Our customers weld small structural steel parts in short runs and can't find enough welders or robot programmers. We want to sell them a robotic arc welding workstation with workpiece positioners, delivered ready to plug in.

1. Volume: 120 a year.
2. Work: up to 1000 x 1000 x 600 mm and 500 kg with its fixture, centred on its table, with its centre of mass up to 300 mm above the table. It must tilt 90° either way from level and turn a full circle either way. Customers' clamps fit size 14 T-slots.
3. The operator must be able to load one part while another is being welded.
4. Parts vary. The wire must follow each seam within ±0.5 mm, without teaching.
5. The six-axis arm is to be our own make and carry 6 kg at its wrist.
6. Process: MAG, 350 A at 32 V. No welding current may pass through bearings. The torch must be cleaned without the operator. Wire comes from a drum behind the cell.
7. Floor space: at most 4.5 x 2.8 m. Mass: at most 4000 kg without work. It stands without anchors and is moved by a truck with forks 150 x 50 mm.
8. Control cabinet and welding source stand apart. They connect through size 24 B multipole connectors (112 x 35 mm openings) and EN 60974-12 welding sockets.
9. A separate operator's desk, at most 1400 wide, 900 deep and 1300 mm high, with a two-channel emergency stop. Every axis must hold its load when power fails.
10. Surroundings: spatter and grinding dust.
11. Works cost: at most 60,000 dollars, without cabinet, source and wire.
12. We build welding equipment, with our own plate and machine shop. There is no money for dies or moulds.

# The design

**What the work asks**

1. Each table carries 500 x 9.81 = 4.9 kN. The corners of a 1000 mm square part sweep a radius of 707 mm. These two figures set the layout and the largest drive.

**Keeping the arc busy on a small floor**

2. Two fixed stations stand with the arm between them, so one is loaded while the other welds. A single station stops the arc at every change. A carousel needs one more axis, which must swing two loaded positioners of about 1.1 t each.

3. The stations are 2500 mm apart, and the arm stands 530 mm behind their line. Its axis is then 1358 mm from each table's centre, 651 mm clear of the circle that a part's corners sweep. The table's far edge is 1858 mm away. Links of 770 and 1034 mm, on a shoulder 160 mm out, bring the wrist centre to 1964 mm. A shorter arm on a track would add an axis and its cost.

**Tilting half a tonne**

4. Each table sits on a cradle held at both ends. With one upright, the load and moving parts, about 800 kg, would bend the reducer with 800 x 9.81 x 0.283 = 2.2 kN m.

5. The table turns above the uprights, its face 243 mm above the tilt axis. A dropped cradle would bring the load nearer that axis, but its uprights must then clear the 707 mm circle. Each station would grow from 1.16 to about 1.94 m in length, and its inner upright would stand between the arm and the front of the work. I accept the larger torque:
   - load: 500 x 9.81 x 0.543 = 2660 N m
   - table: 149 x 9.81 x 0.23 = 340 N m
   - hub, reducer and cradle top: about 100 N m

   That is 3.1 kN m, all of the drive's rating: the reducer's 2600 N m at 15 rpm become 2600 x (15 / 8.3)^0.3 = 3100 at the tilt's 50°/s, or 8.3 rpm. A 2.5 kW motor drives a 351:1 cycloidal reducer; a flange bearing carries the other end.

6. The stop pin meets a rubber buffer at 90.4° and steel at 91.5°, before the table touches anything.

**An arm that carries its own cables**

7. The links are one-sided, so the harness and welding cable cross J2 and J3 on the open side. J1, J4, J5 and J6 are hollow, and the torch cable runs through the wrist to an endless swivel.

8. Base and turret are ductile iron, for stiffness where mass hardly loads a motor. From the shoulder outward the castings are A356-T6, because J2 lifts them.

9. Need against rated torque, with estimated link masses:

| Axis | Need | Rated |
|---|---|---|
| J1 | no weight; about 105 kg m² stretched, so its 2150 N m peak gives 20 rad/s² | 860 N m |
| J2 | about 775 N m held, 875 moving (to be tested) | 900 |
| J3 | (14 x 0.65 + 3 x 1.05 + 6 x 1.3) x 9.81 = 197 | 412 |
| J4, J5 | 6 x 9.81 x 0.3 = 18 | 50, 25 |
| J6 | 6 x 9.81 x 0.1 = 6 | 11 |
| Turn | centred load: acceleration only | 860 |

   J1 to J3 have cycloidal reducers, J4 and J5 belts and strain wave units, J6 a hollow rotary reducer. Their own bearings carry the links.

10. Cost decides the sharing. J1 and both turn axes have the same motor, reducer, gears and cast gear case. J2 and J3 share a motor, as do J4 and J5, so ten axes need five motor types.

**Finding the seam, keeping the current out**

11. A line laser beside the torch finds each seam, so nobody teaches paths. Pads under arm and positioners are faced level on the welded skid. Dowels and diamond pins locate the pedestal, the arm's foot, the uprights and the tables.

12. Each table lies on 7.94 mm of phenolic laminate, with its screws in glass-epoxy bushes. A sprung brush on its underside takes the return current. Feeder and torch stand on 3.18 mm laminate. The circuit is 70 mm² throughout: 350 / 70 = 5 A/mm².

13. A bought cleaner stands between the tables at the front edge. A mast at the rear carries a free-swinging jib with loops for the wire conduit.

**A skid that needs no anchors**

14. Box sections of 178 x 70 x 4.8 mm carry a 9.5 mm deck on twelve feet. With a table tilted fully forward, the load's centre is 570 - 543 = 27 mm behind the skid's front edge. The foot plates reach 11 mm ahead of that edge, so the load can't tip the cell. Two cross tubes, 168 x 60 mm inside, take the forks.

**The desk**

15. The desk is folded and welded mostly from 1.9 mm sheet, with two cabinets and leg room between them. A sloping panel holds the monitor, eight buttons and the emergency stop. A hood encloses the screen.

**Making it without dies**

- Skid, pedestal, uprights and cradles: S235 sections and plate, sawn or cut by laser or plasma, then welded. The seats of reducers, drive hubs and trunnions are faced 1.5 mm deep after welding. Pads, pedestal plates and soles are cut from thicker plate and faced too.
- Tables: thicker plate, faced on both sides to 25.4 mm, with milled T-slots.
- Ducts, hoods and desk: mostly DC01 sheet, laser-cut, then bent or rolled where needed.
- Arm castings and gear cases: sand cast, with 1.5° draft on most drawn faces and 3 mm of stock on most machined ones. Patterns are affordable at 120 sets a year.
- Wrist body and torch holder: milled 6061.
- Drive hubs and trunnions: turned C45. Gears: hobbed, case-hardened 16MnCr5.
- Cable liners: turned PA6. Insulators: milled laminate.
- Bought: motors with brakes and absolute encoders, reducers, belts, bearing units, seals, feeder, torch, sensor, cleaner, electrics and connectors.

**Cables**

- Arm cables hang in a loop in the pedestal and rise through J1, so about 1.3 m of them take its twist.
- Positioner cables run in a covered duct and under the deck. The turn motor's cable and the welding return pass through the hollow trunnion.

**Assembly and service**

1. Weld the frames, machine their seats, paint.
2. Hang each cradle between its uprights and bolt these to the base plate. Tighten the idler bearing last, where the journal stands.
3. Build the arm from the turret outward: J1 drive and base, upper arm, elbow, forearm, wrist.
4. Bolt duct and positioners to the skid, and only then fit the tables, which cover some of the positioners' screws. Bolt down pedestal and arm.
5. Fit torch, sensor, cleaner and boom. Put up the fence, wire the desk, set the zeros, test the stop circuit and the gates.
6. In service, each cycloidal reducer has a grease inlet and outlet. The arm's encoder batteries come out on their own lid. The torch cable is drawn out at the elbow once the feeder is off.

**Check against the brief**

- 120 a year: no piece of our make needs its own die or permanent mould; hours not costed, so whether our shop has room for them has to be worked out.
- 500 kg, 300 mm up: not shown at full speed, where 3.1 of 3.1 kN m, on partly estimated masses, leaves no reserve. That takes 3100 x 0.87 = 2.7 kW, plus gear losses, from a 2.5 kW motor, for under 2 s in a quarter turn; to be tested. The control must hold a full load to 25°/s, a limit that isn't set yet: the reducer then carries 2600 x (15 / 4.2)^0.3 = 3800 N m, and the motor gives 1.4 kW plus losses. An off-centre load must be lighter.
- Work size: met. The tilt axis stands 732 mm above the base plate, so the corners of a full 1000 mm square clear it by 732 - 707 = 25 mm at 90° of tilt. At 512 mm, enough for the table alone, they would meet the deck beyond about 65°. Pedestal, cleaner post and mast are taller by the same 220 mm, so that the arm, with about 3 % left in J2, needn't grow. The level table's face is 1.21 m above the floor; it can tilt toward the operator for loading.
- Tilt ±90°, turn ±360°, size 14 T-slots: met. The tilt's buffers wait at 90.4°, no cable crosses the turn axis, and the slots are 14.3 mm wide with heads of 24 x 9 mm.
- Loading during welding: the layout allows it, but it is missed for lack of the fence and screens that keep the operator from arm and arc. They need a gate at each table that, once open, stops that table, and the arm too if it is there or turns that way. Their line, bracing and switches have to be worked out, once the buyer has answered on the floor space.
- ±0.5 mm without teaching: to be tested, together with the control's seam-finding software, which isn't part of this design.
- 6 kg at the wrist: held on paper, with 775 of J2's 900 N m, its centre within 0.3 m of J5 and 0.1 m of J6's axis. Moving it isn't shown: J2 has about 3 % left in motion, on estimated masses, to be tested. The links must be weighed first, and J2's acceleration lowered if they are heavier.
- 350 A, torch cleaning, wire from behind: met, with a torch for 350 A, and sockets and brushes for 400 A.
- No current through bearings: missed. The brushes are screwed to the cradles without insulation, so some current could cross the tilt bearings and the skid to the other table's return. They need laminate and bushes, like the feeder's.
- Torch cable: at the ends of J5 it bends to R100, which strains a 1.2 mm wire 0.6 / 100 = 0.6 %. The last 15° are for repositioning only.
- Floor: met without the fence, 4.02 x 2.54 m for the skid and what stands on it. Arm, jib and tilted work can reach out beyond that. The jib swings 3.1 m up, over the fence, which must stand clear of the work. Stretched, the arm brings the wire's tip 1964 + 723 = 2687 mm from its axis, beyond the fence: I set safety-rated limits in the control to hold it inside. A full-size part at 50° of tilt reaches 1.1 m ahead of the tilt axis, and the mast stands 1.9 m behind it: 3.0 m deep, so missed with the fence. I ask the buyer whether it may pass 4.5 x 2.8 m.
- Mass: about 3590 kg by estimate, without the fence. This must stay within the other 410 kg: to be added up before release.
- No anchors, forks: met by the skid. The fence must be braced from it, without anchors of its own, and come off for a move.
- Connectors and sockets: met. The gas valve on the arm's base has an EN 60974-12 socket, with the gas on a coupling of its own, because a plain terminal wouldn't take the source's standard plug. The cleaner's 24 V comes through the duct's multipole connector, and only its air has a coupling in the duct's wall.
- Desk: met, 1248 x 795 x 1159 mm, with a two-channel stop.
- Holding without power: every motor has a brake; to be tested at full load.
- Spatter and dust: the positioners' drives and the arm's belts are covered, and the table screws capped. The motors of J1, J2, J3 and J6 stand in the open; to be tested.
- 60,000 dollars: not costed; bought parts, castings and our hours have to be priced before release. Shared drives, welded plate and sand castings serve it.
- Castings: the turret's column foot sees an estimated 125 MPa in usual duty, against 130 that it endures: to be tested. That is too little for an arm beside an operator: missed. The foot must be thickened until it sees at most 130 / 1.5 = 87 MPa; its walls and rounds, and how the thicker iron is fed as it freezes, have to be worked out. Its heavy corners may hold small voids, so the first castings are sectioned or X-rayed.

The model that follows has neither the fence with its gates, nor the thicker column foot, nor insulation under the brushes. I hold back its release for all three.

design.py (build123d, millimetres) builds the pieces and their assembly, and ends with product, the parts list, where each made piece names the folder of its shop programs. Its other words: bodies: what moves as one, the first standing still; joins: how the copies of a body hold; joints: a tree, each at 0 in the pose drawn; couples: gears, screws, belts and cables; cables: drawn only; order: each copy with the way it comes from, and how far; show: about six seconds of the product at work; carries: the load of its use; yearly: how many are made in a year; spec: the ratings, loads, sizes and flows of such a product; drives: what moves each axis; tools: tool points with their payload. Part 1 of 6:

FILE: design.py
"""Ten-axis arc welding workstation: a six-axis arm between two tilt-and-turn positioners on one skid, with its console."""

import math
from bisect import bisect
from collections import defaultdict, namedtuple
from contextlib import contextmanager
from functools import cache
from itertools import accumulate

from build123d import *
from build123d.build_common import LocationList


# ---------------------------------------------------------------- stock, threads and fits

SHEET = 1.9
THICK_SHEET = 3.04
PLATE_5, PLATE_6, PLATE_10, PLATE_13, PLATE_16, PLATE_19, PLATE_25, PLATE_32 = 4.76, 6.35, 9.53, 12.7, 15.88, 19.05, 25.4, 31.75
PITCH = {3: 0.5, 4: 0.7, 5: 0.8, 6: 1, 8: 1.25, 10: 1.5, 12: 1.75, 16: 2}
TAP_DRILL = {3: 2.5, 4: 3.3, 5: 4.2, 6: 5, 8: 6.8, 10: 8.5, 12: 10.2, 16: 14}
CLEARANCE = {3: 3.4, 4: 4.5, 5: 5.5, 6: 6.6, 8: 9, 10: 11, 12: 13.5, 16: 17.5}
SUNK_HEAD = 2.24  # ISO 10642: head across, in thread diameters
DRILL_POINT = 0.3  # a 118 degree point, in drill diameters
FIT = 0.04  # comes off a spigot
LARGE_FIT = 0.08  # off the large spigots of links, hubs and cycloidal reducers
LEAD_IN = 0.5
CORD, GLAND_W, GLAND_DEPTH = 1.5, 2, 1.15  # an O-ring is squeezed 23%, and fills 77% of its gland
DRAFT = 1.5
STOCK = 3  # on machined faces of castings
SKIM = 1.5  # a seat on a welded plate is faced so deep, after welding
DOWEL_D, DOWEL_L = 10, 30
DIAMOND_WAIST, DIAMOND_LAND = 0.8, 0.15  # of a diamond pin, in diameters: with 0.03 of play it takes up 0.1 either way
DIAMOND_NECK = 0.5  # the grinding relief between its shank and its head
PRESS, SLIP = -0.02, 0.03  # on a dowel's two holes: it is pressed into one piece, and slips into the other
LAMINATE = 3.18  # phenolic sheet, between what is live and the arm
TOOLING_HOLE = 8.5  # drains a casting, and holds it on the machine
UP = (Align.CENTER, Align.CENTER, Align.MIN)
DOWN = (Align.CENTER, Align.CENTER, Align.MAX)
FLIP = Rot(180, 0, 0)
ALONG_X = Rot(0, 90, 0)  # turns +z into +x
ALONG_Y = Rot(-90, 0, 0)  # turns +z into +y
UPRIGHT = Rot(90, 0, 0)  # stands a flat piece up, facing -y
ACROSS = Location(Plane.YZ)  # stands a flat piece up, facing +x


def ring(circle, count, start=0):
    """Places evenly spaced on a bolt circle."""
    return [Rot(0, 0, start + 360 * k / count) * Pos(circle / 2, 0, 0) for k in range(count)]


def corners(x, y):
    """Places at the corners of a centred rectangle, x and y from its middle."""
    return [Pos(i * x, j * y, 0) for i in (-1, 1) for j in (-1, 1)]


def listed(one_or_several):
    return one_or_several if isinstance(one_or_several, list) else [one_or_several]


def on(frames, pattern, lift=0):
    """A pattern of places in one frame or in several, lifted along each place's own z."""
    return [frame * place * Pos(0, 0, lift) for frame in listed(frames) for place in listed(pattern)]


def polar(radius, angle):
    return radius * math.cos(math.radians(angle)), radius * math.sin(math.radians(angle))


def lean(height):
    """How far a cast face has drawn back, that far from the parting."""
    return abs(height) * math.tan(math.radians(DRAFT))


# ---------------------------------------------------------------- shared shapes


@cache
def turned(*profile):
    """A solid of revolution about z, from (radius, z) corners."""
    with BuildPart() as solid:
        with BuildSketch(Plane.XZ):
            Polygon(*profile, align=None)
        revolve(axis=Axis.Z)
    return solid.part


def outline(points, radius=0):
    """A polygon with rounded corners; a third number is that corner's own radius."""
    clockwise = sum(a[0] * b[1] - a[1] * b[0] for a, b in zip(points, [*points[1:], points[0]])) < 0
    with BuildSketch() as shape:
        Polygon(*[point[:2] for point in (points[::-1] if clockwise else points)], align=None)
        for x, y, *own in points:
            if own[0] if own else radius:
                fillet(shape.vertices().sort_by_distance((x, y, 0))[0], own[0] if own else radius)
    return shape.sketch


def folded(points, thickness, radius):
    """The section of bent sheet: one face runs through the points, and the metal lies on their left. radius is the inner one."""
    spots = [Vector(*point[:2]) for point in points]
    ways = [(b - a).normalized() for a, b in zip(spots, spots[1:])]
    near, far = [], []
    for point, spot, before, after in zip(points, spots, [ways[0], *ways], [*ways, ways[-1]]):
        left = Vector(-before.Y - after.Y, before.X + after.X) * (thickness / (1 + before.dot(after)))
        turn, inner = before.cross(after).Z, point[2] if len(point) > 2 else radius
        near.append((spot.X, spot.Y, 0 if abs(turn) < 1e-9 else inner + thickness * (turn > 0)))
        far.append((spot.X + left.X, spot.Y + left.Y, 0 if abs(turn) < 1e-9 else inner + thickness * (turn < 0)))
    return outline(near + far[::-1])


def box_section(width, height, wall):
    with BuildSketch() as shape:
        RectangleRounded(width, height, 1.5 * wall)
        RectangleRounded(width - 2 * wall, height - 2 * wall, 0.5 * wall, mode=Mode.SUBTRACT)
    return shape.sketch


def rectangle(x0, x1, y0, y1, radius=0):
    return outline([(x0, y0), (x1, y0), (x1, y1), (x0, y1)], radius)


def disc(x, y, radius):
    with BuildSketch() as shape:
        with Locations((x, y)):
            Circle(radius)
    return shape.sketch


def outline_ring(outside, inside):
    with BuildSketch() as shape:
        Circle(outside / 2)
        Circle(inside / 2, mode=Mode.SUBTRACT)
    return shape.sketch


def drafted(sketch, above, below=0, edge=0, draft=DRAFT):
    """A cast body that tapers away from its parting on z = 0, with its far edges rounded."""
    with BuildPart() as cast:
        for height, side in ((above, 1), (below, -1)):
            if height:
                with BuildPart(mode=Mode.PRIVATE) as half:
                    extrude(sketch, amount=height, dir=(0, 0, 1), taper=draft)
                    if edge:
                        fillet(half.edges().group_by(Axis.Z)[-1], edge)
                add(half.part if side > 0 else half.part.mirror(Plane.XY))
    return cast.part


def blend(casting, radius=4):
    """Rounds the inside corner between a casting and what was last added to it."""
    fillet(casting.edges(Select.NEW), radius)


def prism(sketch, low, high, edge=0):
    with BuildPart() as solid:
        with BuildSketch(Plane.XY.offset(low)):
            add(sketch)
        extrude(amount=high - low)
        if edge:
            fillet(solid.edges().group_by(Axis.Z)[-1], edge)
    return solid.part


def plate(sketch, thickness):
    return prism(sketch, 0, thickness)


def round_tube(diameter, wall, length):
    return turned((diameter / 2 - wall, 0), (diameter / 2, 0), (diameter / 2, length), (diameter / 2 - wall, length))


# ---------------------------------------------------------------- machined features; each goes down from its place

Feature = namedtuple("Feature", "kind place d depth more")
HOLE_TABLE = []  # every machined feature as it is drawn, for the shop's programs


class Machined(BasePartObject):
    def __init__(self, kind, d, depth, profile, **more):
        HOLE_TABLE.extend(Feature(kind, place, d, depth, more) for place in LocationList._get_context().locations)
        super().__init__(turned(*profile), mode=Mode.SUBTRACT)


class Drilled(Machined):
    """A through hole."""

    def __init__(self, d, depth, kind="drill"):
        super().__init__(kind, d, depth, ((0, 0), (d / 2, 0), (d / 2, -depth), (0, -depth)))


class Tapped(Machined):
    """A thread at its major diameter; a blind one is drilled three pitches deeper, or on to the end of its grease way."""

    def __init__(self, size, depth, through=False, way=0):
        core, floor = TAP_DRILL[size], way or depth + 3 * PITCH[size]
        end = ((0, -depth),) if through else ((core / 2, -depth), (core / 2, -floor), (0, -floor - DRILL_POINT * core))
        super().__init__("tap", size, depth, ((0, 0), (size / 2, 0), (size / 2, -depth), *end), through=through, way=way)


class Reamed(Machined):
    """A hole for a dowel or a gauge pin; a blind one ends in the drill's point."""

    def __init__(self, d, depth, through=False):
        super().__init__("ream", d, depth, ((0, 0), (d / 2, 0), (d / 2, -depth), (0, -depth - DRILL_POINT * d * (not through))), through=through)


class ZeroMark(Machined):
    """A drilled dimple. One lies on each side of a joint, and the two are in line at its zero."""

    def __init__(self, d=3, depth=1):
        super().__init__("mark", d, depth, ((0, 2), (d / 2, 2), (d / 2, -depth), (0, -depth - DRILL_POINT * d)))


class Countersunk(Machined):
    def __init__(self, size, depth):
        hole, head = CLEARANCE[size] / 2, SUNK_HEAD * size / 2
        super().__init__("sink", 2 * hole, depth, ((0, 2), (head, 2), (head, 0), (hole, hole - head), (hole, -depth), (0, -depth)), head=2 * head)


class Seat(Machined):
    """An H7 bore with a lead-in."""

    def __init__(self, d, depth, through=False):
        super().__init__("seat", d, depth, ((0, 0), (d / 2 + LEAD_IN, 0), (d / 2, -LEAD_IN), (d / 2, -depth), (0, -depth)), through=through)


class Recess(Machined):
    """A milled round pocket that fits nothing."""

    def __init__(self, d, depth, through=False):
        super().__init__("recess", d, depth, ((0, 0), (d / 2, 0), (d / 2, -depth), (0, -depth)), through=through)


class Faced(Machined):
    """A round face, milled down to its place from the stock above it."""

    def __init__(self, d, stock=STOCK):
        super().__init__("face", d, stock, ((0, 0), (d / 2, 0), (d / 2, stock), (0, stock)))


def sealed_seat(d, depth, through=False):
    """A seat with a gland at its mouth, for an O-ring round the spigot."""
    Recess(d + 2 * GLAND_W, GLAND_DEPTH)
    with Locations((0, 0, -GLAND_DEPTH)):
        Seat(d, depth - GLAND_DEPTH, through)


# ---------------------------------------------------------------- skid: x along it from its middle, y from its front edge

SKID_L, SKID_W = 4000, 2400
BEAM_W, BEAM_H, BEAM_WALL = 177.8, 69.85, 4.76
FOOT_H, FOOT_WALL, FOOT_PLATE = 111, 6.35, 200
FOOT_DRAIN = 18  # the cell stands by its own weight, without anchors
VENT = 6.5  # lets the air out of a closed tube while it is welded
FRAME_Z = PLATE_10 + FOOT_H + BEAM_H / 2
DECK_Z = FRAME_Z + BEAM_H / 2 + PLATE_10
PAD_Z = DECK_Z + PLATE_19
RAIL_Y = (BEAM_W / 2, 1090, SKID_W - BEAM_W / 2)
END_X, INNER_FOOT_X = SKID_L / 2 - BEAM_W / 2, 690
FOOT_X = (-END_X, -INNER_FOOT_X, INNER_FOOT_X, END_X)
FORK_X = 510
MEMBER_X = (-1300, -INNER_FOOT_X, 0, INNER_FOOT_X, 1300)
SHORT_MEMBER, LONG_MEMBER = RAIL_Y[1] - RAIL_Y[0] - BEAM_W, RAIL_Y[2] - RAIL_Y[1] - BEAM_W
MIDDLE_RAIL = SKID_L - 2 * BEAM_W
STATION_X, STATION_Y = 1250, 570
STATION_PAD_L, STATION_PAD_W = 1280, 654
LANES, LANE_HOLE = (-40, 0, 40), 25  # three cables run under the deck to each positioner
RISER_X, RISER_L, RISER_W = 430, 130, 100  # where they rise into the uprights
STATION_SCREWS = [Pos(x, y, 0) for x in (-540, 0, 540) for y in (-245, 245)]
ARM_Y = 1100
ARM_PAD_W, ARM_PAD_L = 530, 620
PEDESTAL_BOLTS = corners(200, 207)
PEDESTAL_DOWELS = [Pos(120, 207, 0), Pos(-120, -207, 0)]
BRACKET_W, BRACKET_H, BRACKET_REACH = 245, 142, 105
MAST_BOLTS = on(Pos(0, BRACKET_H / 2, 0), corners(85, 50))

DUCT_W, DUCT_H = 165, 73
DUCT_X, DUCT_Y, BRANCH_X, BRANCH_END = -400, 582, 10, 240
DUCT_START, DUCT_END = -680, BRANCH_X + DUCT_W / 2
MAIN_DUCT_L, BRANCH_DUCT_L = SKID_W - DUCT_Y - DUCT_W / 2, DUCT_Y - DUCT_W / 2 - BRANCH_END
DROP, DROP_L, DROP_W, DROP_R = (DUCT_X, STATION_Y + 3), 190, 119, 15  # cables drop under the deck here
DUCT_SILL = 14
MAIN_DUCT_SCREWS, CROSS_DUCT_SCREWS, BRANCH_DUCT_SCREWS = (300, MAIN_DUCT_L - 300), (-560, -150), (100,)
DUCT_SCREWS = [Pos(DUCT_X, SKID_W - s, 0) for s in MAIN_DUCT_SCREWS] + [Pos(x, DUCT_Y, 0) for x in CROSS_DUCT_SCREWS] + [Pos(BRANCH_X, BRANCH_END + s, 0) for s in BRANCH_DUCT_SCREWS]
STRAPS = [Pos(DUCT_X, y, 0) for y in (800, 1550, 2280)] + [Pos(x, DUCT_Y, 0) * Rot(0, 0, 90) for x in (-640, -220)] + [Pos(BRANCH_X, 420, 0)]
STRAP_W = 25
PLUG_HOLE, PLUG_FLANGE, PLUG_SCREWS, PLUG_DEPTH = (112, 35), (140, 43), corners(65, 16), 12  # bulkhead housing, size 24 B
Socket = namedtuple("Socket", "thread head inside mouth")  # a round panel socket
WELDING_SOCKET, CLEANER_SOCKET = Socket(30, 40, 26, 13), Socket(20, 28, 10, 16)
WELDING_SOCKETS, CLEANER_SOCKETS = ([Pos(s, DUCT_W / 2, DUCT_H / 2) * ALONG_Y for s in spots] for spots in ((170, 240), (310,)))  # in the main duct's wall
DUCT_EARTH = Pos(60, 65, 0) * FLIP * Rot(0, 0, 180)  # inside the plug plate
DECK_EARTH_S, DECK_EARTH_ASIDE, DECK_EARTH_SLOT = 90, -12, (70, 18)  # on the bare deck, in a slot of the main duct's floor
DECK_EARTH = Pos(DUCT_X + DECK_EARTH_ASIDE, SKID_W - DECK_EARTH_S, 0) * Rot(0, 0, 90)

POST_Y, POST, POST_WALL, POST_H = 105, 63.5, 3.175, 820
POST_LEAD, POST_LEAD_D = Pos(0, POST / 2, 180) * ALONG_Y, 16  # the cleaner's cable goes in here
POST_FOOT, POST_BOLTS = (250, 190), corners(102, 72)
CLEANER_PLATE, CLEANER_BOLTS = (124, 170), corners(50, 73)
CLEANER_Z = DECK_Z + PLATE_10 + POST_H + PLATE_10


def beam(length, mitred=False):
    with BuildPart() as tube:
        with BuildSketch(Plane.YZ):
            add(box_section(BEAM_W, BEAM_H, BEAM_WALL))
        extrude(amount=length / 2, both=True)
        if mitred:
            for end in (-1, 1):
                split(bisect_by=Plane((end * (length - BEAM_W) / 2, 0, 0), z_dir=(end, 1, 0)), keep=Keep.BOTTOM)
    return tube.part


def vented_beam(length, mitred=False):
    with BuildPart() as tube:
        add(beam(length, mitred))
        with Locations(Pos(length / 4, 0, -BEAM_H / 2) * FLIP):
            Drilled(VENT, BEAM_WALL)
    return tube.part


def make_side_rail():
    return vented_beam(SKID_L, mitred=True)


def make_end_rail():
    return vented_beam(SKID_W, mitred=True)


def make_middle_rail():
    return vented_beam(MIDDLE_RAIL)


def make_long_member():
    return vented_beam(LONG_MEMBER)


def make_short_member():
    with BuildPart() as member:
        add(beam(SHORT_MEMBER))
        with Locations([Pos(STATION_Y + lane - (RAIL_Y[0] + RAIL_Y[1]) / 2, side * BEAM_W / 2, 0) * Rot(-90 * side, 0, 0) for lane in LANES for side in (-1, 1)]):
            Drilled(LANE_HOLE, BEAM_WALL)
    return member.part


def make_cable_sleeve():
    """Its barb snaps behind the member's far wall."""
    bore, shank, barb, far = LANE_HOLE / 2 - 1.8, LANE_HOLE / 2 - 0.1, LANE_HOLE / 2 + 0.4, -BEAM_W - 0.8
    return turned((bore, 2), (shank + 3, 2), (shank + 3, 0), (shank, 0), (shank, far), (barb, far), (shank - 0.7, far - 5), (bore, far - 5))


def grommet(hole, wall):
    bore, lip = hole / 2 - 2.5, hole / 2 + 1.5
    return turned((bore, 2), (lip, 2), (lip, 0), (hole / 2, 0), (hole / 2, -wall), (lip, -wall), (lip, -wall - 2), (bore, -wall - 2))


INSERT_L = 16


def cable_insert(bore, holes):
    """A rubber plug for that bore, with a hole (x, y, diameter) for each cable. It is slit to go round them"""
    rim = bore / 2 + 0.6
    with BuildPart() as plug:
        add(turned((0, 0), (rim - 1.5, 0), (rim, 3), (rim, INSERT_L - 3), (rim - 1.5, INSERT_L), (0, INSERT_L)))
        for x, y, diameter in holes:
            with Locations((x, y, 0)):
                Cylinder(diameter / 2, INSERT_L, align=UP, mode=Mode.SUBTRACT)
    return plug.part


def make_fork_tube():
    return beam(SKID_W)


def make_foot():
    return plate(box_section(BEAM_W, BEAM_W, FOOT_WALL), FOOT_H)


def make_foot_plate():
    with BuildPart() as sole:
        with BuildSketch():
            RectangleRounded(FOOT_PLATE, FOOT_PLATE, 5)
            Circle(FOOT_DRAIN / 2, mode=Mode.SUBTRACT)
        extrude(amount=PLATE_10)
    return sole.part


def risers():
    """The two cable openings of a positioner, about its middle."""
    with BuildSketch() as shape:
        with Locations((-RISER_X, 0), (RISER_X, 0)):
            RectangleRounded(RISER_W, RISER_L, 15)
    return shape.sketch


def deck_half(side):
    """The deck is two plates, welded on the middle members"""
    with BuildPart() as deck:
        with BuildSketch():
            add(rectangle(*sorted((0, side * SKID_L / 2)), 0, SKID_W))
            with Locations((side * STATION_X, STATION_Y)):
                add(risers(), mode=Mode.SUBTRACT)
            with Locations(DROP):
                RectangleRounded(DROP_L, DROP_W, DROP_R, mode=Mode.SUBTRACT)
        extrude(amount=PLATE_10)
        with Locations([place * Pos(0, 0, PLATE_10) for place in DUCT_SCREWS + on(Pos(0, POST_Y, 0), POST_BOLTS) if side * place.position.X > 0]):
            Tapped(6, PLATE_10, through=True)
        if side * DECK_EARTH.position.X > 0:
            with Locations(on(Pos(), DECK_EARTH, PLATE_10)):
                Tapped(5, PLATE_10, through=True)
    return deck.part


def make_left_deck():
    return deck_half(-1)


def make_right_deck():
    return deck_half(1)


def make_station_pad():
    """The three pads are faced level with each other on the welded skid, and stay bare under what stands on them."""
    with BuildPart() as pad:
        with BuildSketch():
            RectangleRounded(STATION_PAD_L, STATION_PAD_W, 5)
            add(risers(), mode=Mode.SUBTRACT)
        extrude(amount=PLATE_19)
        with Locations(on(Pos(), STATION_SCREWS, PLATE_19)):
            Tapped(12, PLATE_19, through=True)
    return pad.part


def make_arm_pad():
    with BuildPart() as pad:
        with BuildSketch():
            RectangleRounded(ARM_PAD_W, ARM_PAD_L, 5)
        extrude(amount=PLATE_19)
        with Locations(on(Pos(), PEDESTAL_BOLTS, PLATE_19)):
            Tapped(16, PLATE_19, through=True)
        with Locations(on(Pos(), PEDESTAL_DOWELS, PLATE_19)):
            Reamed(DOWEL_D + PRESS, PLATE_19, through=True)
    return pad.part


def make_mast_bracket():
    with BuildPart() as bracket:
        add(plate(outline([(-BRACKET_W / 2, 0), (BRACKET_W / 2, 0), (BRACKET_W / 2, BRACKET_H, 6), (-BRACKET_W / 2, BRACKET_H, 6)]), PLATE_13))
        with Locations(on(Pos(), MAST_BOLTS, PLATE_13)):
            Tapped(10, PLATE_13, through=True)
    return bracket.part


def make_mast_gusset():
    toe, top = 14, BRACKET_H - 6
    with BuildPart() as gusset:
        with BuildSketch():
            with BuildLine():
                Polyline((toe, top), (0, top), (0, 0), (BRACKET_REACH, 0), (BRACKET_REACH, toe))
                RadiusArc((BRACKET_REACH, toe), (toe, top), 190)
            make_face()
        extrude(amount=PLATE_13)
    return gusset.part


# ---------------------------------------------------------------- pedestal, cleaner post and duct

PEDESTAL_FOOT, PEDESTAL_TOP = (480, 500), 370
COLUMN, COLUMN_WALL, COLUMN_H = 215.9, 7.938, 683
PEDESTAL_OPENING = 190  # the arm's cables hang in the column
ARM_Z = PAD_Z + PLATE_19 + COLUMN_H + PLATE_19
ARM_BOLTS = corners(155, 155)
ARM_DOWELS = [Pos(112, 162, 0), Pos(-112, -162, 0)]
BASE = Pos(0, ARM_Y, ARM_Z) * Rot(0, 0, -90)  # x points forward, toward the skid's front edge


def gusset(reach, height, thickness, toe=10):
    return plate(outline([(0, 0), (reach, 0), (reach, toe), (toe, height), (0, height)]), thickness)


def make_pedestal_foot():
    """Foot and top are faced parallel after welding."""
    with BuildPart() as foot:
        with BuildSketch():
            RectangleRounded(*PEDESTAL_FOOT, 10)
        extrude(amount=PLATE_19)
        with Locations(on(PEDESTAL_BOLTS, FLIP)):
            Drilled(CLEARANCE[16], PLATE_19)
        with Locations(on(PEDESTAL_DOWELS, FLIP)):
            Reamed(DOWEL_D + SLIP, PLATE_19, through=True)
    return foot.part


def make_pedestal_column():
    return plate(box_section(COLUMN, COLUMN, COLUMN_WALL), COLUMN_H)


def make_pedestal_gusset():
    return gusset(122, 195, PLATE_10)


def make_pedestal_top():
    with BuildPart() as top:
        with BuildSketch():
            RectangleRounded(PEDESTAL_TOP, PEDESTAL_TOP, 12)
            RectangleRounded(PEDESTAL_OPENING, PEDESTAL_OPENING, 15, mode=Mode.SUBTRACT)
        extrude(amount=PLATE_19)
        with Locations(on(Pos(), ARM_BOLTS, PLATE_19)):
            Tapped(16, PLATE_19, through=True)
        with Locations(on(Pos(), ARM_DOWELS, PLATE_19)):
            Reamed(DOWEL_D + PRESS, PLATE_19, through=True)
    return top.part


def make_post_foot():
    with BuildPart() as foot:
        with BuildSketch():
            RectangleRounded(*POST_FOOT, 6)
        extrude(amount=PLATE_10)
        with Locations(on(Pos(), POST_BOLTS, PLATE_10)):
            Countersunk(6, PLATE_10)
    return foot.part


def make_post_column():
    with BuildPart() as post:
        add(plate(box_section(POST, POST, POST_WALL), POST_H))
        with Locations(POST_LEAD):
            Drilled(POST_LEAD_D, POST_WALL)
    return post.part


def make_post_gusset():
    return gusset(52, 135, PLATE_6, toe=8)


def make_post_top():
    with BuildPart() as top:
        with BuildSketch():
            RectangleRounded(*CLEANER_PLATE, 6)
            Circle(15, mode=Mode.SUBTRACT)
        extrude(amount=PLATE_10)
        with Locations(on(Pos(), CLEANER_BOLTS, PLATE_10)):
            Tapped(8, PLATE_10, through=True)
    return top.part


def trough(start, end, screws):
    """An open channel along x."""
    with BuildPart() as channel:
        with BuildSketch(Plane.YZ.offset(start)):
            add(folded([(-DUCT_W / 2, DUCT_H), (-DUCT_W / 2, 0), (DUCT_W / 2, 0), (DUCT_W / 2, DUCT_H)], SHEET, SHEET))
        extrude(amount=end - start)
        with Locations([(x, 0, 0) for x in screws]):
            Cylinder(CLEARANCE[6] / 2, SHEET, align=UP, mode=Mode.SUBTRACT)
    return channel.part


def make_main_duct():
    with BuildPart() as duct:
        add(trough(0, MAIN_DUCT_L, MAIN_DUCT_SCREWS))
        for socket, pattern in ((WELDING_SOCKET, WELDING_SOCKETS), (CLEANER_SOCKET, CLEANER_SOCKETS)):
            with Locations(pattern):
                Cylinder(socket.thread / 2 + 0.2, SHEET, align=DOWN, mode=Mode.SUBTRACT)
        with BuildSketch():
            with Locations((DECK_EARTH_S - (DECK_EARTH_SLOT[0] - DECK_EARTH_SLOT[1]) / 2, DECK_EARTH_ASIDE)):
                SlotOverall(*DECK_EARTH_SLOT)
        extrude(amount=SHEET, mode=Mode.SUBTRACT)
    return duct.part


def make_branch_duct():
    return trough(0, BRANCH_DUCT_L, BRANCH_DUCT_SCREWS)


def make_cross_duct():
    with BuildPart() as duct:
        add(trough(DUCT_START, DUCT_END, CROSS_DUCT_SCREWS))
        with Locations((DUCT_X, DUCT_W / 2, DUCT_SILL), (BRANCH_X, -DUCT_W / 2, DUCT_SILL)):  # ways into the other two runs
            Box(DUCT_W - 20, 4 * SHEET, DUCT_H, align=UP, mode=Mode.SUBTRACT)
        with Locations((STATION_PAD_L / 2 - STATION_X + 8, 0, 0)):  # its end rides over the positioner's pad
            Box(DUCT_W, DUCT_W + 2, PLATE_19 + 1, align=(Align.MAX, Align.CENTER, Align.MIN), mode=Mode.SUBTRACT)
        with BuildSketch():
            with Locations((DROP[0], DROP[1] - DUCT_Y)):
                RectangleRounded(DROP_L, DROP_W, DROP_R)
        extrude(amount=SHEET, mode=Mode.SUBTRACT)
    return duct.part


def make_drop_grommet():
    """Edge trim round the opening in the duct's floor and in the deck; z = 0 is that floor."""
    wall = SHEET + PLATE_10
    with BuildPart() as trim:
        for out, low, high, mode in ((2, 0, 2, Mode.ADD), (0, -wall, 0, Mode.ADD), (2, -wall - 2, -wall, Mode.ADD), (-2.5, -wall - 2, 2, Mode.SUBTRACT)):
            with BuildSketch(Plane.XY.offset(low)):
                RectangleRounded(DROP_L + 2 * out, DROP_W + 2 * out, DROP_R + out)
            extrude(amount=high - low, mode=mode)
    return trim.part


def make_duct_strap():
    with BuildPart() as strap:
        Box(DUCT_W - 2 * SHEET, STRAP_W, PLATE_6, align=UP)
        with Locations((0, 0, PLATE_6)):
            Tapped(5, PLATE_6, through=True)
    return strap.part


def duct_end_outline():
    return outline([(-DUCT_W / 2, 0, 2), (DUCT_W / 2, 0, 2), (DUCT_W / 2, DUCT_H), (-DUCT_W / 2, DUCT_H)])


def make_duct_end():
    return plate(duct_end_outline(), SHEET)


def make_duct_plug_plate():
    with BuildPart() as end:
        with BuildSketch():
            add(duct_end_outline())
            with Locations((0, DUCT_H / 2)):
                RectangleRounded(*PLUG_HOLE, 3, mode=Mode.SUBTRACT)
        extrude(amount=PLATE_5)
        with Locations(on(Pos(0, DUCT_H / 2, PLATE_5), PLUG_SCREWS)):
            Tapped(4, PLATE_5, through=True)
        with Locations(DUCT_EARTH):
            Tapped(5, PLATE_5, through=True)
    return end.part


def make_duct_lid():
    """Thick enough to be stepped on."""
    half = DUCT_W / 2
    with BuildPart() as lid:
        with BuildSketch():
            add(rectangle(DUCT_X - half, DUCT_X + half, DUCT_Y, SKID_W))
            add(rectangle(DUCT_START, DUCT_END, DUCT_Y - half, DUCT_Y + half))
            add(rectangle(BRANCH_X - half, BRANCH_X + half, BRANCH_END, DUCT_Y))
            with Locations(STRAPS):
                Circle(CLEARANCE[5] / 2, mode=Mode.SUBTRACT)
        extrude(amount=THICK_SHEET)
    return lid.part


def make_multipole_connector():
    with BuildPart() as plug:
        with BuildSketch():
            RectangleRounded(*PLUG_FLANGE, 4)
            with Locations(PLUG_SCREWS):
                Circle(CLEARANCE[4] / 2, mode=Mode.SUBTRACT)
        extrude(amount=4)
        with BuildSketch(Plane.XY.offset(-PLUG_DEPTH)):
            RectangleRounded(PLUG_HOLE[0] - 1, PLUG_HOLE[1] - 1, 4)
        extrude(amount=PLUG_DEPTH + 26)
        with BuildSketch(Plane.XY.offset(26)):  # the keyed mouth
            add(outline([(-52, -13), (46, -13), (52, -7), (52, 13), (-52, 13)], 2))
        extrude(amount=-14, mode=Mode.SUBTRACT)
    return plug.part


def panel_socket(s):
    """Its head lies on the wall's outside, at z = 0."""
    return turned((0, -s.inside), (s.thread / 2, -s.inside), (s.thread / 2, 0), (s.head / 2, 0), (s.head / 2, 12), (s.head / 2 - 2, 14), (s.mouth / 2, 14), (s.mouth / 2, 1), (0, 1))


def socket_nut(s):
    with BuildPart() as nut:
        with BuildSketch(Plane.XY.offset(-SHEET)):
            RegularPolygon(s.thread / 2 + 3, 6, major_radius=False)
            Circle(s.thread / 2, mode=Mode.SUBTRACT)
        extrude(amount=-5)
    return nut.part


def make_torch_cleaner():
    """Reamer tower, spray chamber, wire cutter and catch tray, as sold."""
    with BuildPart() as cleaner:
        with BuildSketch():
            RectangleRounded(*CLEANER_PLATE, 4)
            with Locations(CLEANER_BOLTS):
                Circle(CLEARANCE[8] / 2, mode=Mode.SUBTRACT)
        extrude(amount=8)
        add(prism(rectangle(-42, 42, -64, 60, 3), 8, 348, 2))
        with Locations([Pos(8, -64, z) * UPRIGHT for z in (270, 292, 314)]):
            Cylinder(5, 8, mode=Mode.SUBTRACT)
        with Locations(Pos(-22, -64, 42) * UPRIGHT):  # drain of the reamer tower
            Cylinder(9, 8, mode=Mode.SUBTRACT)
        with Locations([Pos(-26, -64, z) * UPRIGHT for z in (84, 280)]):  # screws of its front
            Cylinder(4.25, 3, align=UP)
        with Locations((24, -18, 348)):  # nozzle clamp
            Box(36, 56, 18, align=UP)
            Cylinder(12, 30, align=UP)
        add(prism(rectangle(-18, 40, -92, -60), 150, 270))
        add(prism(rectangle(-45, 55, -170, -90, 3), 110, 296))  # spray chamber
        add(prism(rectangle(-41, 51, -166, -94, 2), 130, 296), mode=Mode.SUBTRACT)
        add(prism(rectangle(40, 190, -70, -30, 3), 245, 300, 2))  # cutter arm
        with Locations(Pos(82, -140, 306) * ALONG_Y):  # air cylinder
            Cylinder(20, 130, align=UP)
            Box(48, 48, 14, align=UP)
        with Locations((160, -75, 276)):
            Box(44, 70, 40, align=UP)
        add(prism(rectangle(125, 200, -125, -65, 3), 180, 278))  # wire cutter
        add(prism(rectangle(112, 185, -112, -70, 3), 162, 182))
        with BuildSketch(Plane.XY.offset(-45)):  # catch tray
            add(rectangle(10, 80, -135, -95, 3))
        with BuildSketch(Plane.XY.offset(55)):
            add(rectangle(-17, 118, -165, -87, 3))
        loft(ruled=True)
        with BuildSketch(Plane.XY.offset(-41)):
            add(rectangle(13, 77, -132, -98, 2))
        with BuildSketch(Plane.XY.offset(55)):
            add(rectangle(-14, 115, -162, -90, 2))
        loft(ruled=True, mode=Mode.SUBTRACT)
        add(prism(rectangle(0, 36, -90, -60), 30, 50))
    return cleaner.part


# ---------------------------------------------------------------- cable boom

MAST_D, MAST_WALL, MAST_L = 60.325, 3.9, 2920  # 2 inch pipe
MAST_Y = SKID_W + PLATE_10 + MAST_D / 2
TIE_HOLES = range(600, 2500, 300)
HEAD_D, HEAD_H, HEAD_PLUG, PIVOT_D = 66, 28, 40, 25
JIB_HUB_D, JIB_HUB_H = 50, 62
JIB_D, JIB_WALL, JIB_L, JIB_SWING = 38.1, 2.8, 1170, 5
JIB_START = 16  # the tube is let into the hub
LOOP_W, LOOP_LEG, LOOP_WIRE, LOOP_PLACES = 52, 14, 5, (650, 800, 950, 1100)
MAST_HEAD = ((0, -HEAD_PLUG), (MAST_D / 2 - MAST_WALL - 1.2, -HEAD_PLUG), (MAST_D / 2 - MAST_WALL - 0.2, 1 - HEAD_PLUG), (MAST_D / 2 - MAST_WALL - 0.2, 0), (HEAD_D / 2, 0), (HEAD_D / 2, HEAD_H - 2), (HEAD_D / 2 - 2, HEAD_H),
             (PIVOT_D / 2 - 0.1, HEAD_H), (PIVOT_D / 2 - 0.1, HEAD_H + JIB_HUB_H - 0.5), (PIVOT_D / 2 - 1.1, HEAD_H + JIB_HUB_H + 0.5), (0, HEAD_H + JIB_HUB_H + 0.5))
JIB_HUB = ((PIVOT_D / 2 + 1, 0), (JIB_HUB_D / 2 - 1, 0), (JIB_HUB_D / 2, 1), (JIB_HUB_D / 2, JIB_HUB_H - 1), (JIB_HUB_D / 2 - 1, JIB_HUB_H), (PIVOT_D / 2 + 0.5, JIB_HUB_H), (PIVOT_D / 2, JIB_HUB_H - 0.5), (PIVOT_D / 2, 1))
MAST_TOP = Pos(0, MAST_Y, DECK_Z + MAST_L)
JIB = MAST_TOP * Pos(0, 0, HEAD_H) * Rot(0, 0, JIB_SWING - 90)


def make_mast():
    with BuildPart() as mast:
        add(round_tube(MAST_D, MAST_WALL, MAST_L))
        with Locations([Pos(0, -MAST_D / 2, z) * UPRIGHT for z in TIE_HOLES]):
            Drilled(9, MAST_WALL + 1)
    return mast.part


def make_mast_plate():
    with BuildPart() as flange:
        with BuildSketch():
            add(rectangle(-BRACKET_W / 2, BRACKET_W / 2, 0, BRACKET_H, 6))
            with Locations(MAST_BOLTS):
                Circle(CLEARANCE[10] / 2, mode=Mode.SUBTRACT)
        extrude(amount=PLATE_10)
    return flange.part


def make_mast_head():
    with BuildPart() as head:
        add(turned(*MAST_HEAD))
        with Locations((0, 0, MAST_HEAD[-1][1])):
            Tapped(12, 24)
    return head.part


def make_jib_hub():
    with BuildPart() as hub:
        add(turned(*JIB_HUB))
        with Locations(Pos(JIB_HUB_D / 2, 0, JIB_HUB_H / 2) * ALONG_X):
            Recess(JIB_D + 0.2, JIB_HUB_D / 2 - JIB_START)
    return hub.part


def make_jib():
    return round_tube(JIB_D, JIB_WALL, JIB_L)


def make_jib_loop():
    """A staple that stands on z = 0; it is welded under the jib, to hang hoses from."""
    with BuildPart() as loop:
        with BuildLine(Plane.XZ):
            Line((LOOP_W / 2, 0), (LOOP_W / 2, LOOP_LEG))
            ThreePointArc((LOOP_W / 2, LOOP_LEG), (0, LOOP_LEG + LOOP_W / 2), (-LOOP_W / 2, LOOP_LEG))
            Line((-LOOP_W / 2, LOOP_LEG), (-LOOP_W / 2, 0))
        with BuildSketch():
            with Locations((LOOP_W / 2, 0)):
                Circle(LOOP_WIRE / 2)
        sweep()
    return loop.part


def tube_plug(diameter, wall):
    """Three soft ribs grip the tube's raw bore."""
    rim, core, rib = diameter / 2, diameter / 2 - wall - 1.5, diameter / 2 - wall + 0.4
    ribs = [corner for z in (-14, -10, -6) for corner in ((core, z), (rib, z + 2), (rib, z + 3), (core, z + 3))]
    return turned((0, -14), *ribs, (core, 0), (rim, 0), (rim, 3), (rim - 2, 5), (0, 5))


def make_eye_bolt():
    """DIN 580 M12."""
    with BuildPart() as eye:
        add(turned((0, -20.5), (6, -20.5), (6, 0), (15, 0), (15, 4), (8, 10), (0, 10)))
        with Locations(Pos(0, 0, 28) * UPRIGHT):
            Torus(20, 5)
    return eye.part


# ---------------------------------------------------------------- bought drive parts

# A servo motor's flange lies on z = 0, its shaft points along +z, and its key and plug lie on +x.
Motor = namedtuple("Motor", "side pilot pilot_l circle screw flange shaft shaft_l key key_h stator brake encoder plug")
MOTOR_130 = Motor(130, 110, 5, 145, 8, 13, 22, 55, 6, 2.5, 100, 35, 30, 36)
MOTOR_130_LONG = MOTOR_130._replace(stator=150, brake=45)
MOTOR_110 = Motor(110, 95, 5, 130, 8, 13, 19, 55, 6, 2.5, 170, 50, 32, 36)
MOTOR_60 = Motor(60, 50, 3, 70, 5, 7.5, 14, 25, 5, 2, 68, 27, 18, 12)
MOTOR_40 = Motor(40, 30, 3, 46, 4, 5, 8, 25, 3, 1.2, 58, 25, 12, 10)

# A cycloidal reducer's output face lies on z = 0 and looks along +z; front, length and motor are depths behind it, and flange is a thickness.
Cycloidal = namedtuple("Cycloidal", "od pilot circle screw output output_circle output_screw output_screws front flange length motor bore seal")
HOLLOW_100 = Cycloidal(250, 199, 233, 10, 176, 140, 12, 9, 38, 20, 73, 142, 71, 110)
SOLID_260 = Cycloidal(264, 226, 245, 10, 192, 150, 12, 12, 52, 24, 104, 138, 0, 110)
SOLID_100 = Cycloidal(223, 190, 206, 8, 160, 120, 12, 12, 30, 20, 70, 147, 0, 80)
SOLID_42 = Cycloidal(159, 130, 147, 6, 110, 84, 10, 9, 24, 16, 58, 147, 0, 60)
OUTPUT_THREAD, OUTPUT_PILOT, OUTPUT_PIN, OUTPUT_PIN_OUT = 22, 4, (8, 24), 11
# Grease goes in on the motor's side and through the gearing, into a collector inside the O-ring of the output face. It comes out through the piece that is screwed to that face.
GREASE_WAY, COLLECTOR_DEPTH, COLLECTOR_LAND = 6, 3, 3
OUTLET, OUTLET_THREAD = 10, 14

# A strain wave unit seats on z = 0, with its output at +z and its input at -z.
Wave = namedtuple("Wave", "od flange circle screw body depth out length bore shaft output output_circle output_screw output_screws input input_circle")
WAVE_32 = Wave(142, 10, 132, 5, 115, 34, 25, 40.5, 36, 45, 96, 76, 5, 12, 52, 44)
WAVE_20 = Wave(95, 8, 84, 3, 74, 25.5, 19, 31.5, 21, 26, 62, 46, 4, 8, 34, 27.5)
WAVE_PILOT = 3
SMALL_PIN, MIDDLE_PIN, PIN_OUT = (4, 10), (5, 12), 4  # dowels of the wrist, and how far they reach into the second piece

# The hollow rotary reducer of J6 seats on z = 0, with its output at +z; its motor stands behind that seat, beside the bore.
ROTARY_OD, ROTARY_L, ROTARY_OUT, ROTARY_BORE, ROTARY_PILOT, ROTARY_OUTPUT = 88, 33, 43, 33, 40, 54
ROTARY_WHEEL, ROTARY_INPUT, ROTARY_LOBE, ROTARY_THREAD = 67, 34, 46, 9
ROTARY_SCREWS, ROTARY_OUTPUT_SCREWS, ROTARY_PIN = ring(74, 4), ring(42, 6, 30), Pos(21, 0, 0)
ROTARY_MOTOR = Pos(*polar(52, -40), 0) * Rot(0, 0, -90)

# The spur stage in front of each hollow reducer, as depths behind its output face.
MODULE, PINION_TEETH, WHEEL_TEETH, BACKLASH = 2, 22, 78, 0.1
GEAR_CENTRES = MODULE * (PINION_TEETH + WHEEL_TEETH) / 2
SLEEVE_D, SLEEVE_END, WHEEL_W, WHEEL_RECESS = 100, 90, 20, 4
WHEEL_SCREWS = ring(86, 4, 45)
PINION_W, PINION_HUB_D, PINION_HUB_L, PINION_GAP = 22, 38, 25, 8
WHEEL_ROOM_D, WHEEL_ROOM_END, PINION_ROOM_D = 176, 120, 60
GEAR_POT_D, MOTOR_PAD = 196, 138
SEAL_D, SEAL_W, SEAL_BORE, SEAL_BOSS, SEAL_PRESS = 80, 8, 60, 102, 0.3  # DIN 3760
OUTPUT_RING = 80  # an O-ring on the output face keeps the grease in the hollow reducer's bore
GEAR_CASE_DOWELS, GEAR_CASE_HOLDS = ([Pos(*polar(HOLLOW_100.circle / 2, angle), 0) for angle in angles] for angles in ((56.25, 191.25), (101.25, 146.25, 281.25)))  # each between two screws
HOLLOW_SEAT = HOLLOW_100.front + HOLLOW_100.flange
HOLLOW_MOTOR = Pos(GEAR_CENTRES, 0, -HOLLOW_100.motor)
HOLLOW_MESH = Rot(0, 0, 180 / WHEEL_TEETH)  # a gap of the wheel faces the pinion
HOLLOW_WHEEL = HOLLOW_MESH * Pos(0, 0, WHEEL_RECESS - SLEEVE_END - WHEEL_W)
PINION_SCREW = Pos(0, PINION_HUB_D / 2, PINION_HUB_L / 2) * ALONG_Y
PINION_BLANK = ((MOTOR_130.shaft / 2 + LEAD_IN, 0), (PINION_HUB_D / 2 - LEAD_IN, 0), (PINION_HUB_D / 2, LEAD_IN), (PINION_HUB_D / 2, PINION_HUB_L), (MODULE * (PINION_TEETH + 2) / 2, PINION_HUB_L),
                (MODULE * (PINION_TEETH + 2) / 2, PINION_HUB_L + PINION_W - LEAD_IN), (MODULE * (PINION_TEETH + 2) / 2 - LEAD_IN, PINION_HUB_L + PINION_W), (MOTOR_130.shaft / 2, PINION_HUB_L + PINION_W), (MOTOR_130.shaft / 2, LEAD_IN))
WHEEL_BLANK = ((HOLLOW_100.bore / 2, 0), (MODULE * (WHEEL_TEETH + 2) / 2, 0), (MODULE * (WHEEL_TEETH + 2) / 2, WHEEL_W), (SLEEVE_D / 2 + LEAD_IN, WHEEL_W), (SLEEVE_D / 2, WHEEL_W - LEAD_IN),
               (SLEEVE_D / 2, WHEEL_W - WHEEL_RECESS), (HOLLOW_100.bore / 2, WHEEL_W - WHEEL_RECESS))

BELT_PITCH, BELT_W, BELT_LAND, BELT_BACK, BELT_TOOTH = 5, 9, 0.57, 1.1, 2  # HTD 5M
PULLEY_W, MOTOR_PULLEY_TEETH, PULLEY_SCREW_L = 13, 24, 8
PULLEY_PILOT, PULLEY_WEB = 3, 7  # a driven pulley is centred on the flange of the reducer's input
PULLEY_SCREW = Pos(0, MOTOR_60.shaft / 2 + PULLEY_SCREW_L, PULLEY_W / 2) * ALONG_Y


def motor_screws(m):
    return ring(m.circle, 4, 45)


def case_screws(r):
    """A hollow reducer has no screws where the pinion stands."""
    return ring(r.circle, 16)[2:-1] if r.bore else ring(r.circle, 16, 11.25)


def output_screws(r):
    return ring(r.output_circle, r.output_screws)


def output_pin(r):
    return Rot(0, 0, 180 / r.output_screws) * Pos(r.output / 2 - 7, 0, 0)


def grease_ways(r):
    """In the collector, each between two of the output's screws."""
    return ring(r.seal - 2 * COLLECTOR_LAND - GREASE_WAY - 2, 3, 180 / r.output_screws)


def wave_screws(w):
    return ring(w.circle, 12, 15)


def wave_pin(w):
    """A dowel as thick as the output's screws stands between two of them."""
    return Pos(w.output_circle / 2, 0, 0)


def wave_output_screws(w):
    return ring(w.output_circle, w.output_screws, 180 / w.output_screws)


def wave_input_screws(w):
    return ring(w.input_circle, 3)


def keyed_bore(m):
    with BuildSketch() as bore:
        Circle(m.shaft / 2)
        Rectangle(m.shaft / 2 + m.key_h + 0.3, m.key, align=(Align.MIN, Align.CENTER))
    return bore.sketch


def motor_section(m):
    """The square body, fluted at its corners for the screws."""
    with BuildSketch() as shape:
        Rectangle(m.side, m.side)
        with Locations(motor_screws(m)):
            with Locations((m.side / 2 - m.screw, 0)):
                SlotOverall(m.side, 2 * m.screw, mode=Mode.SUBTRACT)
    return shape.sketch


def motor_stator(m):
    with BuildPart() as stator:
        with BuildSketch():
            RectangleRounded(m.side, m.side, m.screw)
            with Locations(motor_screws(m)):
                Circle(CLEARANCE[m.screw] / 2, mode=Mode.SUBTRACT)
        extrude(amount=-m.flange)
        add(prism(motor_section(m), -m.stator, -m.flange))
        Cylinder((m.pilot - FIT) / 2, m.pilot_l, align=UP)
        if m.plug:
            with Locations((m.side / 2, 0, -0.65 * m.stator)):
                Box(m.plug, m.plug, m.plug, align=(Align.MIN, Align.CENTER, Align.CENTER))
        with Locations((0, 0, -m.flange)):
            Cylinder(0.25 * m.side + 0.5, m.stator, align=DOWN, mode=Mode.SUBTRACT)
        Cylinder(m.shaft / 2 + 0.03, 2 * m.stator, mode=Mode.SUBTRACT)
    return stator.part


def motor_rotor(m):
    r, drum, tail = (m.shaft - FIT / 2) / 2, 0.25 * m.side, m.stator + m.brake + m.encoder / 2
    with BuildPart() as rotor:
        add(turned((0, m.shaft_l), (r - LEAD_IN, m.shaft_l), (r, m.shaft_l - LEAD_IN), (r, -m.flange - 0.3), (drum, -m.flange - 0.3), (drum, 0.3 - m.stator), (r, 0.3 - m.stator), (r, -tail), (0, -tail)))
        with Locations((0, 0, 0.25 * m.shaft_l)):
            Box(m.shaft / 2 + m.key_h, m.key - FIT / 2, 0.7 * m.shaft_l, align=(Align.MIN, Align.CENTER, Align.MIN))
    return rotor.part


def motor_brake(m):
    with BuildPart() as brake:
        add(prism(motor_section(m), -m.stator - m.brake, -m.stator))
        Cylinder(m.shaft / 2 + 0.03, m.stator + m.brake, align=DOWN, mode=Mode.SUBTRACT)
    return brake.part

def motor_encoder(m):
    with BuildPart() as cap:
        with Locations((0, 0, -m.stator - m.brake)):
            Cylinder(0.37 * m.side, m.encoder, align=DOWN)
            fillet(cap.edges().sort_by(Axis.Z)[0], m.encoder / 6)
            Cylinder(m.shaft / 2 + 0.5, m.encoder / 2 + 1, align=DOWN, mode=Mode.SUBTRACT)
    return cap.part


def cycloidal_case(r):
    bore, pilot, back = r.output / 2 + 0.03, (r.pilot - LARGE_FIT) / 2, r.front + r.flange
    with BuildPart() as case:
        add(turned((bore, -7), (pilot - 1, -7), (pilot, -8), (pilot, -r.front), (r.od / 2, -r.front), (r.od / 2, -back), (pilot, -back), (pilot, 1 - r.length), (pilot - 1, -r.length),
                   (bore, -r.length), (bore, 12 - r.length), (bore + 5, 12 - r.length), (bore + 5, -18), (bore, -18)))
        if r.bore:  # carries the centre gear's sleeve
            add(prism(outline_ring(2 * bore + 2, SLEEVE_D + 0.06), -r.length, 1.9 - r.length))
            with Locations(ring(SLEEVE_D + 24, 6, 180 / r.output_screws)):  # windows for the grease
                Cylinder(7, r.length, align=DOWN, mode=Mode.SUBTRACT)
        with Locations(case_screws(r)):
            Cylinder(CLEARANCE[r.screw] / 2, r.length, align=DOWN, mode=Mode.SUBTRACT)
    return case.part


def cycloidal_output(r, pinned=False):
    rim = (r.output - LARGE_FIT) / 2
    middle = ((SLEEVE_D / 2 + 4.05, 2 - r.length), (SLEEVE_D / 2 + 4.05, -40), (r.bore / 2, -40), (r.bore / 2, 0)) if r.bore else ((18.05, 2 - r.length), (18.05, -28), (0, -28), (0, 0))
    with BuildPart() as carrier:
        add(turned((rim - LEAD_IN, 0), (rim, -LEAD_IN), (rim, -18.05), (rim + 5, -18.05), (rim + 5, 12.05 - r.length), (rim, 12.05 - r.length), (rim, 2 - r.length), *middle))
        with Locations(output_screws(r)):
            Cylinder(r.output_screw / 2, OUTPUT_THREAD, align=DOWN, mode=Mode.SUBTRACT)
        add(prism(outline_ring(r.seal + 2 * GLAND_W, r.seal), -GLAND_DEPTH, 0), mode=Mode.SUBTRACT)
        with BuildSketch():  # the collector
            Circle(r.seal / 2 - COLLECTOR_LAND)
            if r.bore:
                Circle(OUTPUT_RING / 2 + 2 * GLAND_W, mode=Mode.SUBTRACT)
        extrude(amount=-COLLECTOR_DEPTH, mode=Mode.SUBTRACT)
        with Locations(on(grease_ways(r), Rot(0, -10 if r.bore else 0, 0))):  # those of a hollow reducer slant past its sleeve
            Cylinder(GREASE_WAY / 2, r.length + 5, align=DOWN, mode=Mode.SUBTRACT)
        if pinned:
            with Locations(output_pin(r)):
                Cylinder((OUTPUT_PIN[0] + SLIP) / 2, OUTPUT_PIN[1] / 2, align=DOWN, mode=Mode.SUBTRACT)
    return carrier.part


def input_screw(r, m):
    return Pos(0, m.shaft / 2 + 8, 15 - r.motor) * ALONG_Y


def cycloidal_input(r, m):
    """The input gear, which is sold with the reducer and bored for the motor's shaft."""
    with BuildPart() as gear:
        add(prism(disc(0, 0, 18), 8 - r.motor, -28.3))
        add(prism(keyed_bore(m), -r.motor, m.shaft_l + 1 - r.motor), mode=Mode.SUBTRACT)
        with Locations(input_screw(r, m)):
            Cylinder(3, 20, mode=Mode.SUBTRACT)
    return gear.part


def make_hollow_reducer_input():
    with BuildPart() as sleeve:
        add(turned((HOLLOW_100.bore / 2, -40.3), ((SLEEVE_D - FIT) / 2, -40.3), ((SLEEVE_D - FIT) / 2, LEAD_IN - SLEEVE_END), (SLEEVE_D / 2 - LEAD_IN, -SLEEVE_END), (HOLLOW_100.bore / 2, -SLEEVE_END)))
        for low, high in ((1.95 - HOLLOW_100.length, -40.3), (-HOLLOW_100.length - 4, -HOLLOW_100.length - 0.05)):
            add(prism(outline_ring(SLEEVE_D + 8, HOLLOW_100.bore), low, high))
        with Locations(on(Pos(0, 0, -SLEEVE_END), WHEEL_SCREWS)):
            Cylinder(3, 14, align=UP, mode=Mode.SUBTRACT)
    return sleeve.part


def wave_housing(w):
    body, top = (w.body - FIT) / 2, w.out - WAVE_PILOT - 1
    with BuildPart() as housing:
        add(turned((w.shaft / 2 + 0.05, -w.depth), (body - 0.8, -w.depth), (body, 0.8 - w.depth), (body, 0), (w.od / 2, 0), (w.od / 2, w.flange), (body, w.flange), (body, top),
                   (w.output / 2 + 0.05, top), (w.output / 2 + 0.05, 2), (w.shaft / 2 + 0.05, 2), (w.shaft / 2 + 0.05, -3.95), (0.3 * w.body + 0.05, -3.95), (0.3 * w.body + 0.05, -14.05), (w.shaft / 2 + 0.05, -14.05)))
        with Locations(wave_screws(w)):
            Cylinder(CLEARANCE[w.screw] / 2, w.flange, align=UP, mode=Mode.SUBTRACT)
    return housing.part


def wave_output(w):
    rim = (w.output - FIT) / 2
    with BuildPart() as output:
        add(turned((w.shaft / 2 + 0.05, 2.1), (rim, 2.1), (rim, w.out - LEAD_IN), (rim - LEAD_IN, w.out), (w.shaft / 2 + 0.05, w.out)))
        with Locations(on(Pos(0, 0, w.out), wave_output_screws(w))):
            Cylinder(w.output_screw / 2, 2 * w.output_screw + 1, align=DOWN, mode=Mode.SUBTRACT)
        with Locations(on(Pos(0, 0, w.out), wave_pin(w))):
            Cylinder((w.output_screw + SLIP) / 2, PIN_OUT + 2, align=DOWN, mode=Mode.SUBTRACT)
    return output.part


def wave_input(w):
    """The hollow shaft with its wave generator."""
    flange = (w.input - FIT) / 2
    with BuildPart() as shaft:
        add(turned((w.bore / 2, -w.length), (flange - LEAD_IN, -w.length), (flange, LEAD_IN - w.length), (flange, -w.depth - 0.2), (w.shaft / 2, -w.depth - 0.2), (w.shaft / 2, -14), (0.3 * w.body, -14), (0.3 * w.body, -4), (w.shaft / 2, -4),
                   (w.shaft / 2, w.out - 1), (w.bore / 2, w.out - 1)))
        with Locations(on(Pos(0, 0, -w.length), wave_input_screws(w))):
            Cylinder(1.5, 6, align=UP, mode=Mode.SUBTRACT)
    return shaft.part


def rotary_carrier(play):
    """The outline of the output, or with play that of its room."""
    rim, wheel = (ROTARY_OUTPUT - FIT) / 2 + play, ROTARY_WHEEL / 2 + play
    return (0, 10 - play), (rim, 10 - play), (rim, 14 - play), (wheel, 14 - play), (wheel, 26 + play), (rim, 26 + play), (rim, ROTARY_OUT - LEAD_IN), (rim - LEAD_IN, ROTARY_OUT), (0, ROTARY_OUT)


def make_rotary_case():
    with BuildPart() as case:
        with BuildSketch():
            Circle(ROTARY_OD / 2)
            with Locations(ROTARY_MOTOR):
                RectangleRounded(ROTARY_LOBE, ROTARY_LOBE, 8)
            with Locations(ROTARY_SCREWS):
                Circle(CLEARANCE[5] / 2, mode=Mode.SUBTRACT)
        extrude(amount=ROTARY_L)
        Cylinder((ROTARY_PILOT - FIT) / 2, WAVE_PILOT, align=DOWN)
        Cylinder(ROTARY_BORE / 2, 2 * ROTARY_L, mode=Mode.SUBTRACT)
        add(turned(*rotary_carrier(0.05)), mode=Mode.SUBTRACT)
        with Locations(ROTARY_MOTOR):
            add(turned((0, 0), (MOTOR_40.pilot / 2, 0), (MOTOR_40.pilot / 2, 4.95), (ROTARY_INPUT / 2 + 0.05, 4.95), (ROTARY_INPUT / 2 + 0.05, 28.05), (0, 28.05)), mode=Mode.SUBTRACT)
            with Locations(motor_screws(MOTOR_40)):
                Cylinder(MOTOR_40.screw / 2, ROTARY_THREAD, align=UP, mode=Mode.SUBTRACT)
    return case.part


def make_rotary_output():
    with BuildPart() as output:
        add(turned(*rotary_carrier(0)))
        Cylinder(ROTARY_BORE / 2, ROTARY_OUT, align=UP, mode=Mode.SUBTRACT)
        with Locations(on(Pos(), ROTARY_OUTPUT_SCREWS, ROTARY_OUT)):
            Cylinder(2, ROTARY_THREAD + 1, align=DOWN, mode=Mode.SUBTRACT)
        with Locations(on(Pos(), ROTARY_PIN, ROTARY_OUT)):
            Cylinder((SMALL_PIN[0] + SLIP) / 2, PIN_OUT + 2, align=DOWN, mode=Mode.SUBTRACT)
    return output.part


def make_rotary_input():
    """The first stage, which takes the motor's keyed shaft."""
    with BuildPart() as stage:
        add(prism(disc(0, 0, ROTARY_INPUT / 2), 5, 28))
        add(plate(keyed_bore(MOTOR_40), MOTOR_40.shaft_l + 1), mode=Mode.SUBTRACT)
    return stage.part


def pitch_radius(teeth):
    return teeth * BELT_PITCH / (2 * math.pi)


def belt_centres(belt_teeth, driven_teeth):
    """The distance between the shafts at which that belt is taut."""
    step = pitch_radius(driven_teeth) - pitch_radius(MOTOR_PULLEY_TEETH)
    free = BELT_PITCH * (belt_teeth - (driven_teeth + MOTOR_PULLEY_TEETH) / 2)
    return (free + math.sqrt(free ** 2 - 8 * step ** 2)) / 4


def pulley(teeth):
    tip = pitch_radius(teeth) - BELT_LAND
    with BuildPart() as wheel:
        with BuildSketch():
            Circle(tip)
            with PolarLocations(tip - 0.6, teeth):
                Circle(1.6, mode=Mode.SUBTRACT)
        extrude(amount=PULLEY_W)
        with Locations((0, 0, 0), (0, 0, PULLEY_W - 1.2)):
            Cylinder(tip + 3, 1.2, align=UP)
    return wheel.part


def make_motor_pulley():
    with BuildPart() as wheel:
        add(pulley(MOTOR_PULLEY_TEETH))
        add(plate(keyed_bore(MOTOR_60), PULLEY_W), mode=Mode.SUBTRACT)
        with Locations(PULLEY_SCREW):
            Cylinder(2, 2 * PULLEY_SCREW_L + 2, mode=Mode.SUBTRACT)
    return wheel.part


def input_pulley(teeth, w, hub):
    """Screwed to a strain wave unit's input, whose flange lies in an H7 recess in its top; its hub lies above the teeth."""
    floor = PULLEY_W + hub - PULLEY_PILOT
    with BuildPart() as wheel:
        add(pulley(teeth))
        Cylinder(w.input / 2 + 2, PULLEY_W + hub, align=UP)
        with Locations((0, 0, floor)):
            Cylinder(w.input / 2, PULLEY_PILOT, align=UP, mode=Mode.SUBTRACT)
        Cylinder(w.bore / 2, floor, align=UP, mode=Mode.SUBTRACT)
        Cylinder(w.input_circle / 2 + 3.5, floor - PULLEY_WEB, align=UP, mode=Mode.SUBTRACT)
        with Locations(wave_input_screws(w)):
            Cylinder(CLEARANCE[3] / 2, floor, align=UP, mode=Mode.SUBTRACT)
    return wheel.part


def belt(belt_teeth, driven_teeth):
    """The driven pulley turns about the origin, and the motor's lies on +x. Teeth are drawn on the free runs only"""
    centres, big, small = belt_centres(belt_teeth, driven_teeth), pitch_radius(driven_teeth), pitch_radius(MOTOR_PULLEY_TEETH)
    wrap = math.degrees(math.acos((big - small) / centres))
    with BuildPart() as loop:
        with BuildSketch():
            for out, mode in ((BELT_BACK, Mode.ADD), (-BELT_LAND, Mode.SUBTRACT)):
                (ax, ay), (bx, by) = polar(big + out, wrap), polar(small + out, wrap)
                with BuildLine():
                    Line((ax, ay), (centres + bx, by))
                    ThreePointArc((centres + bx, by), (centres + small + out, 0), (centres + bx, -by))
                    Line((centres + bx, -by), (ax, -ay))
                    ThreePointArc((ax, -ay), (-big - out, 0), (ax, ay))
                make_face(mode=mode)
            with Locations([Rot(0, 0, side * wrap) * Pos(big - BELT_LAND - 0.4, -side * s, 0) for side in (-1, 1) for s in range(15, int(centres) - 12, BELT_PITCH)]):
                Rectangle(BELT_TOOTH + 1.2, 2.6)
        extrude(amount=BELT_W / 2, both=True)
    return loop.part
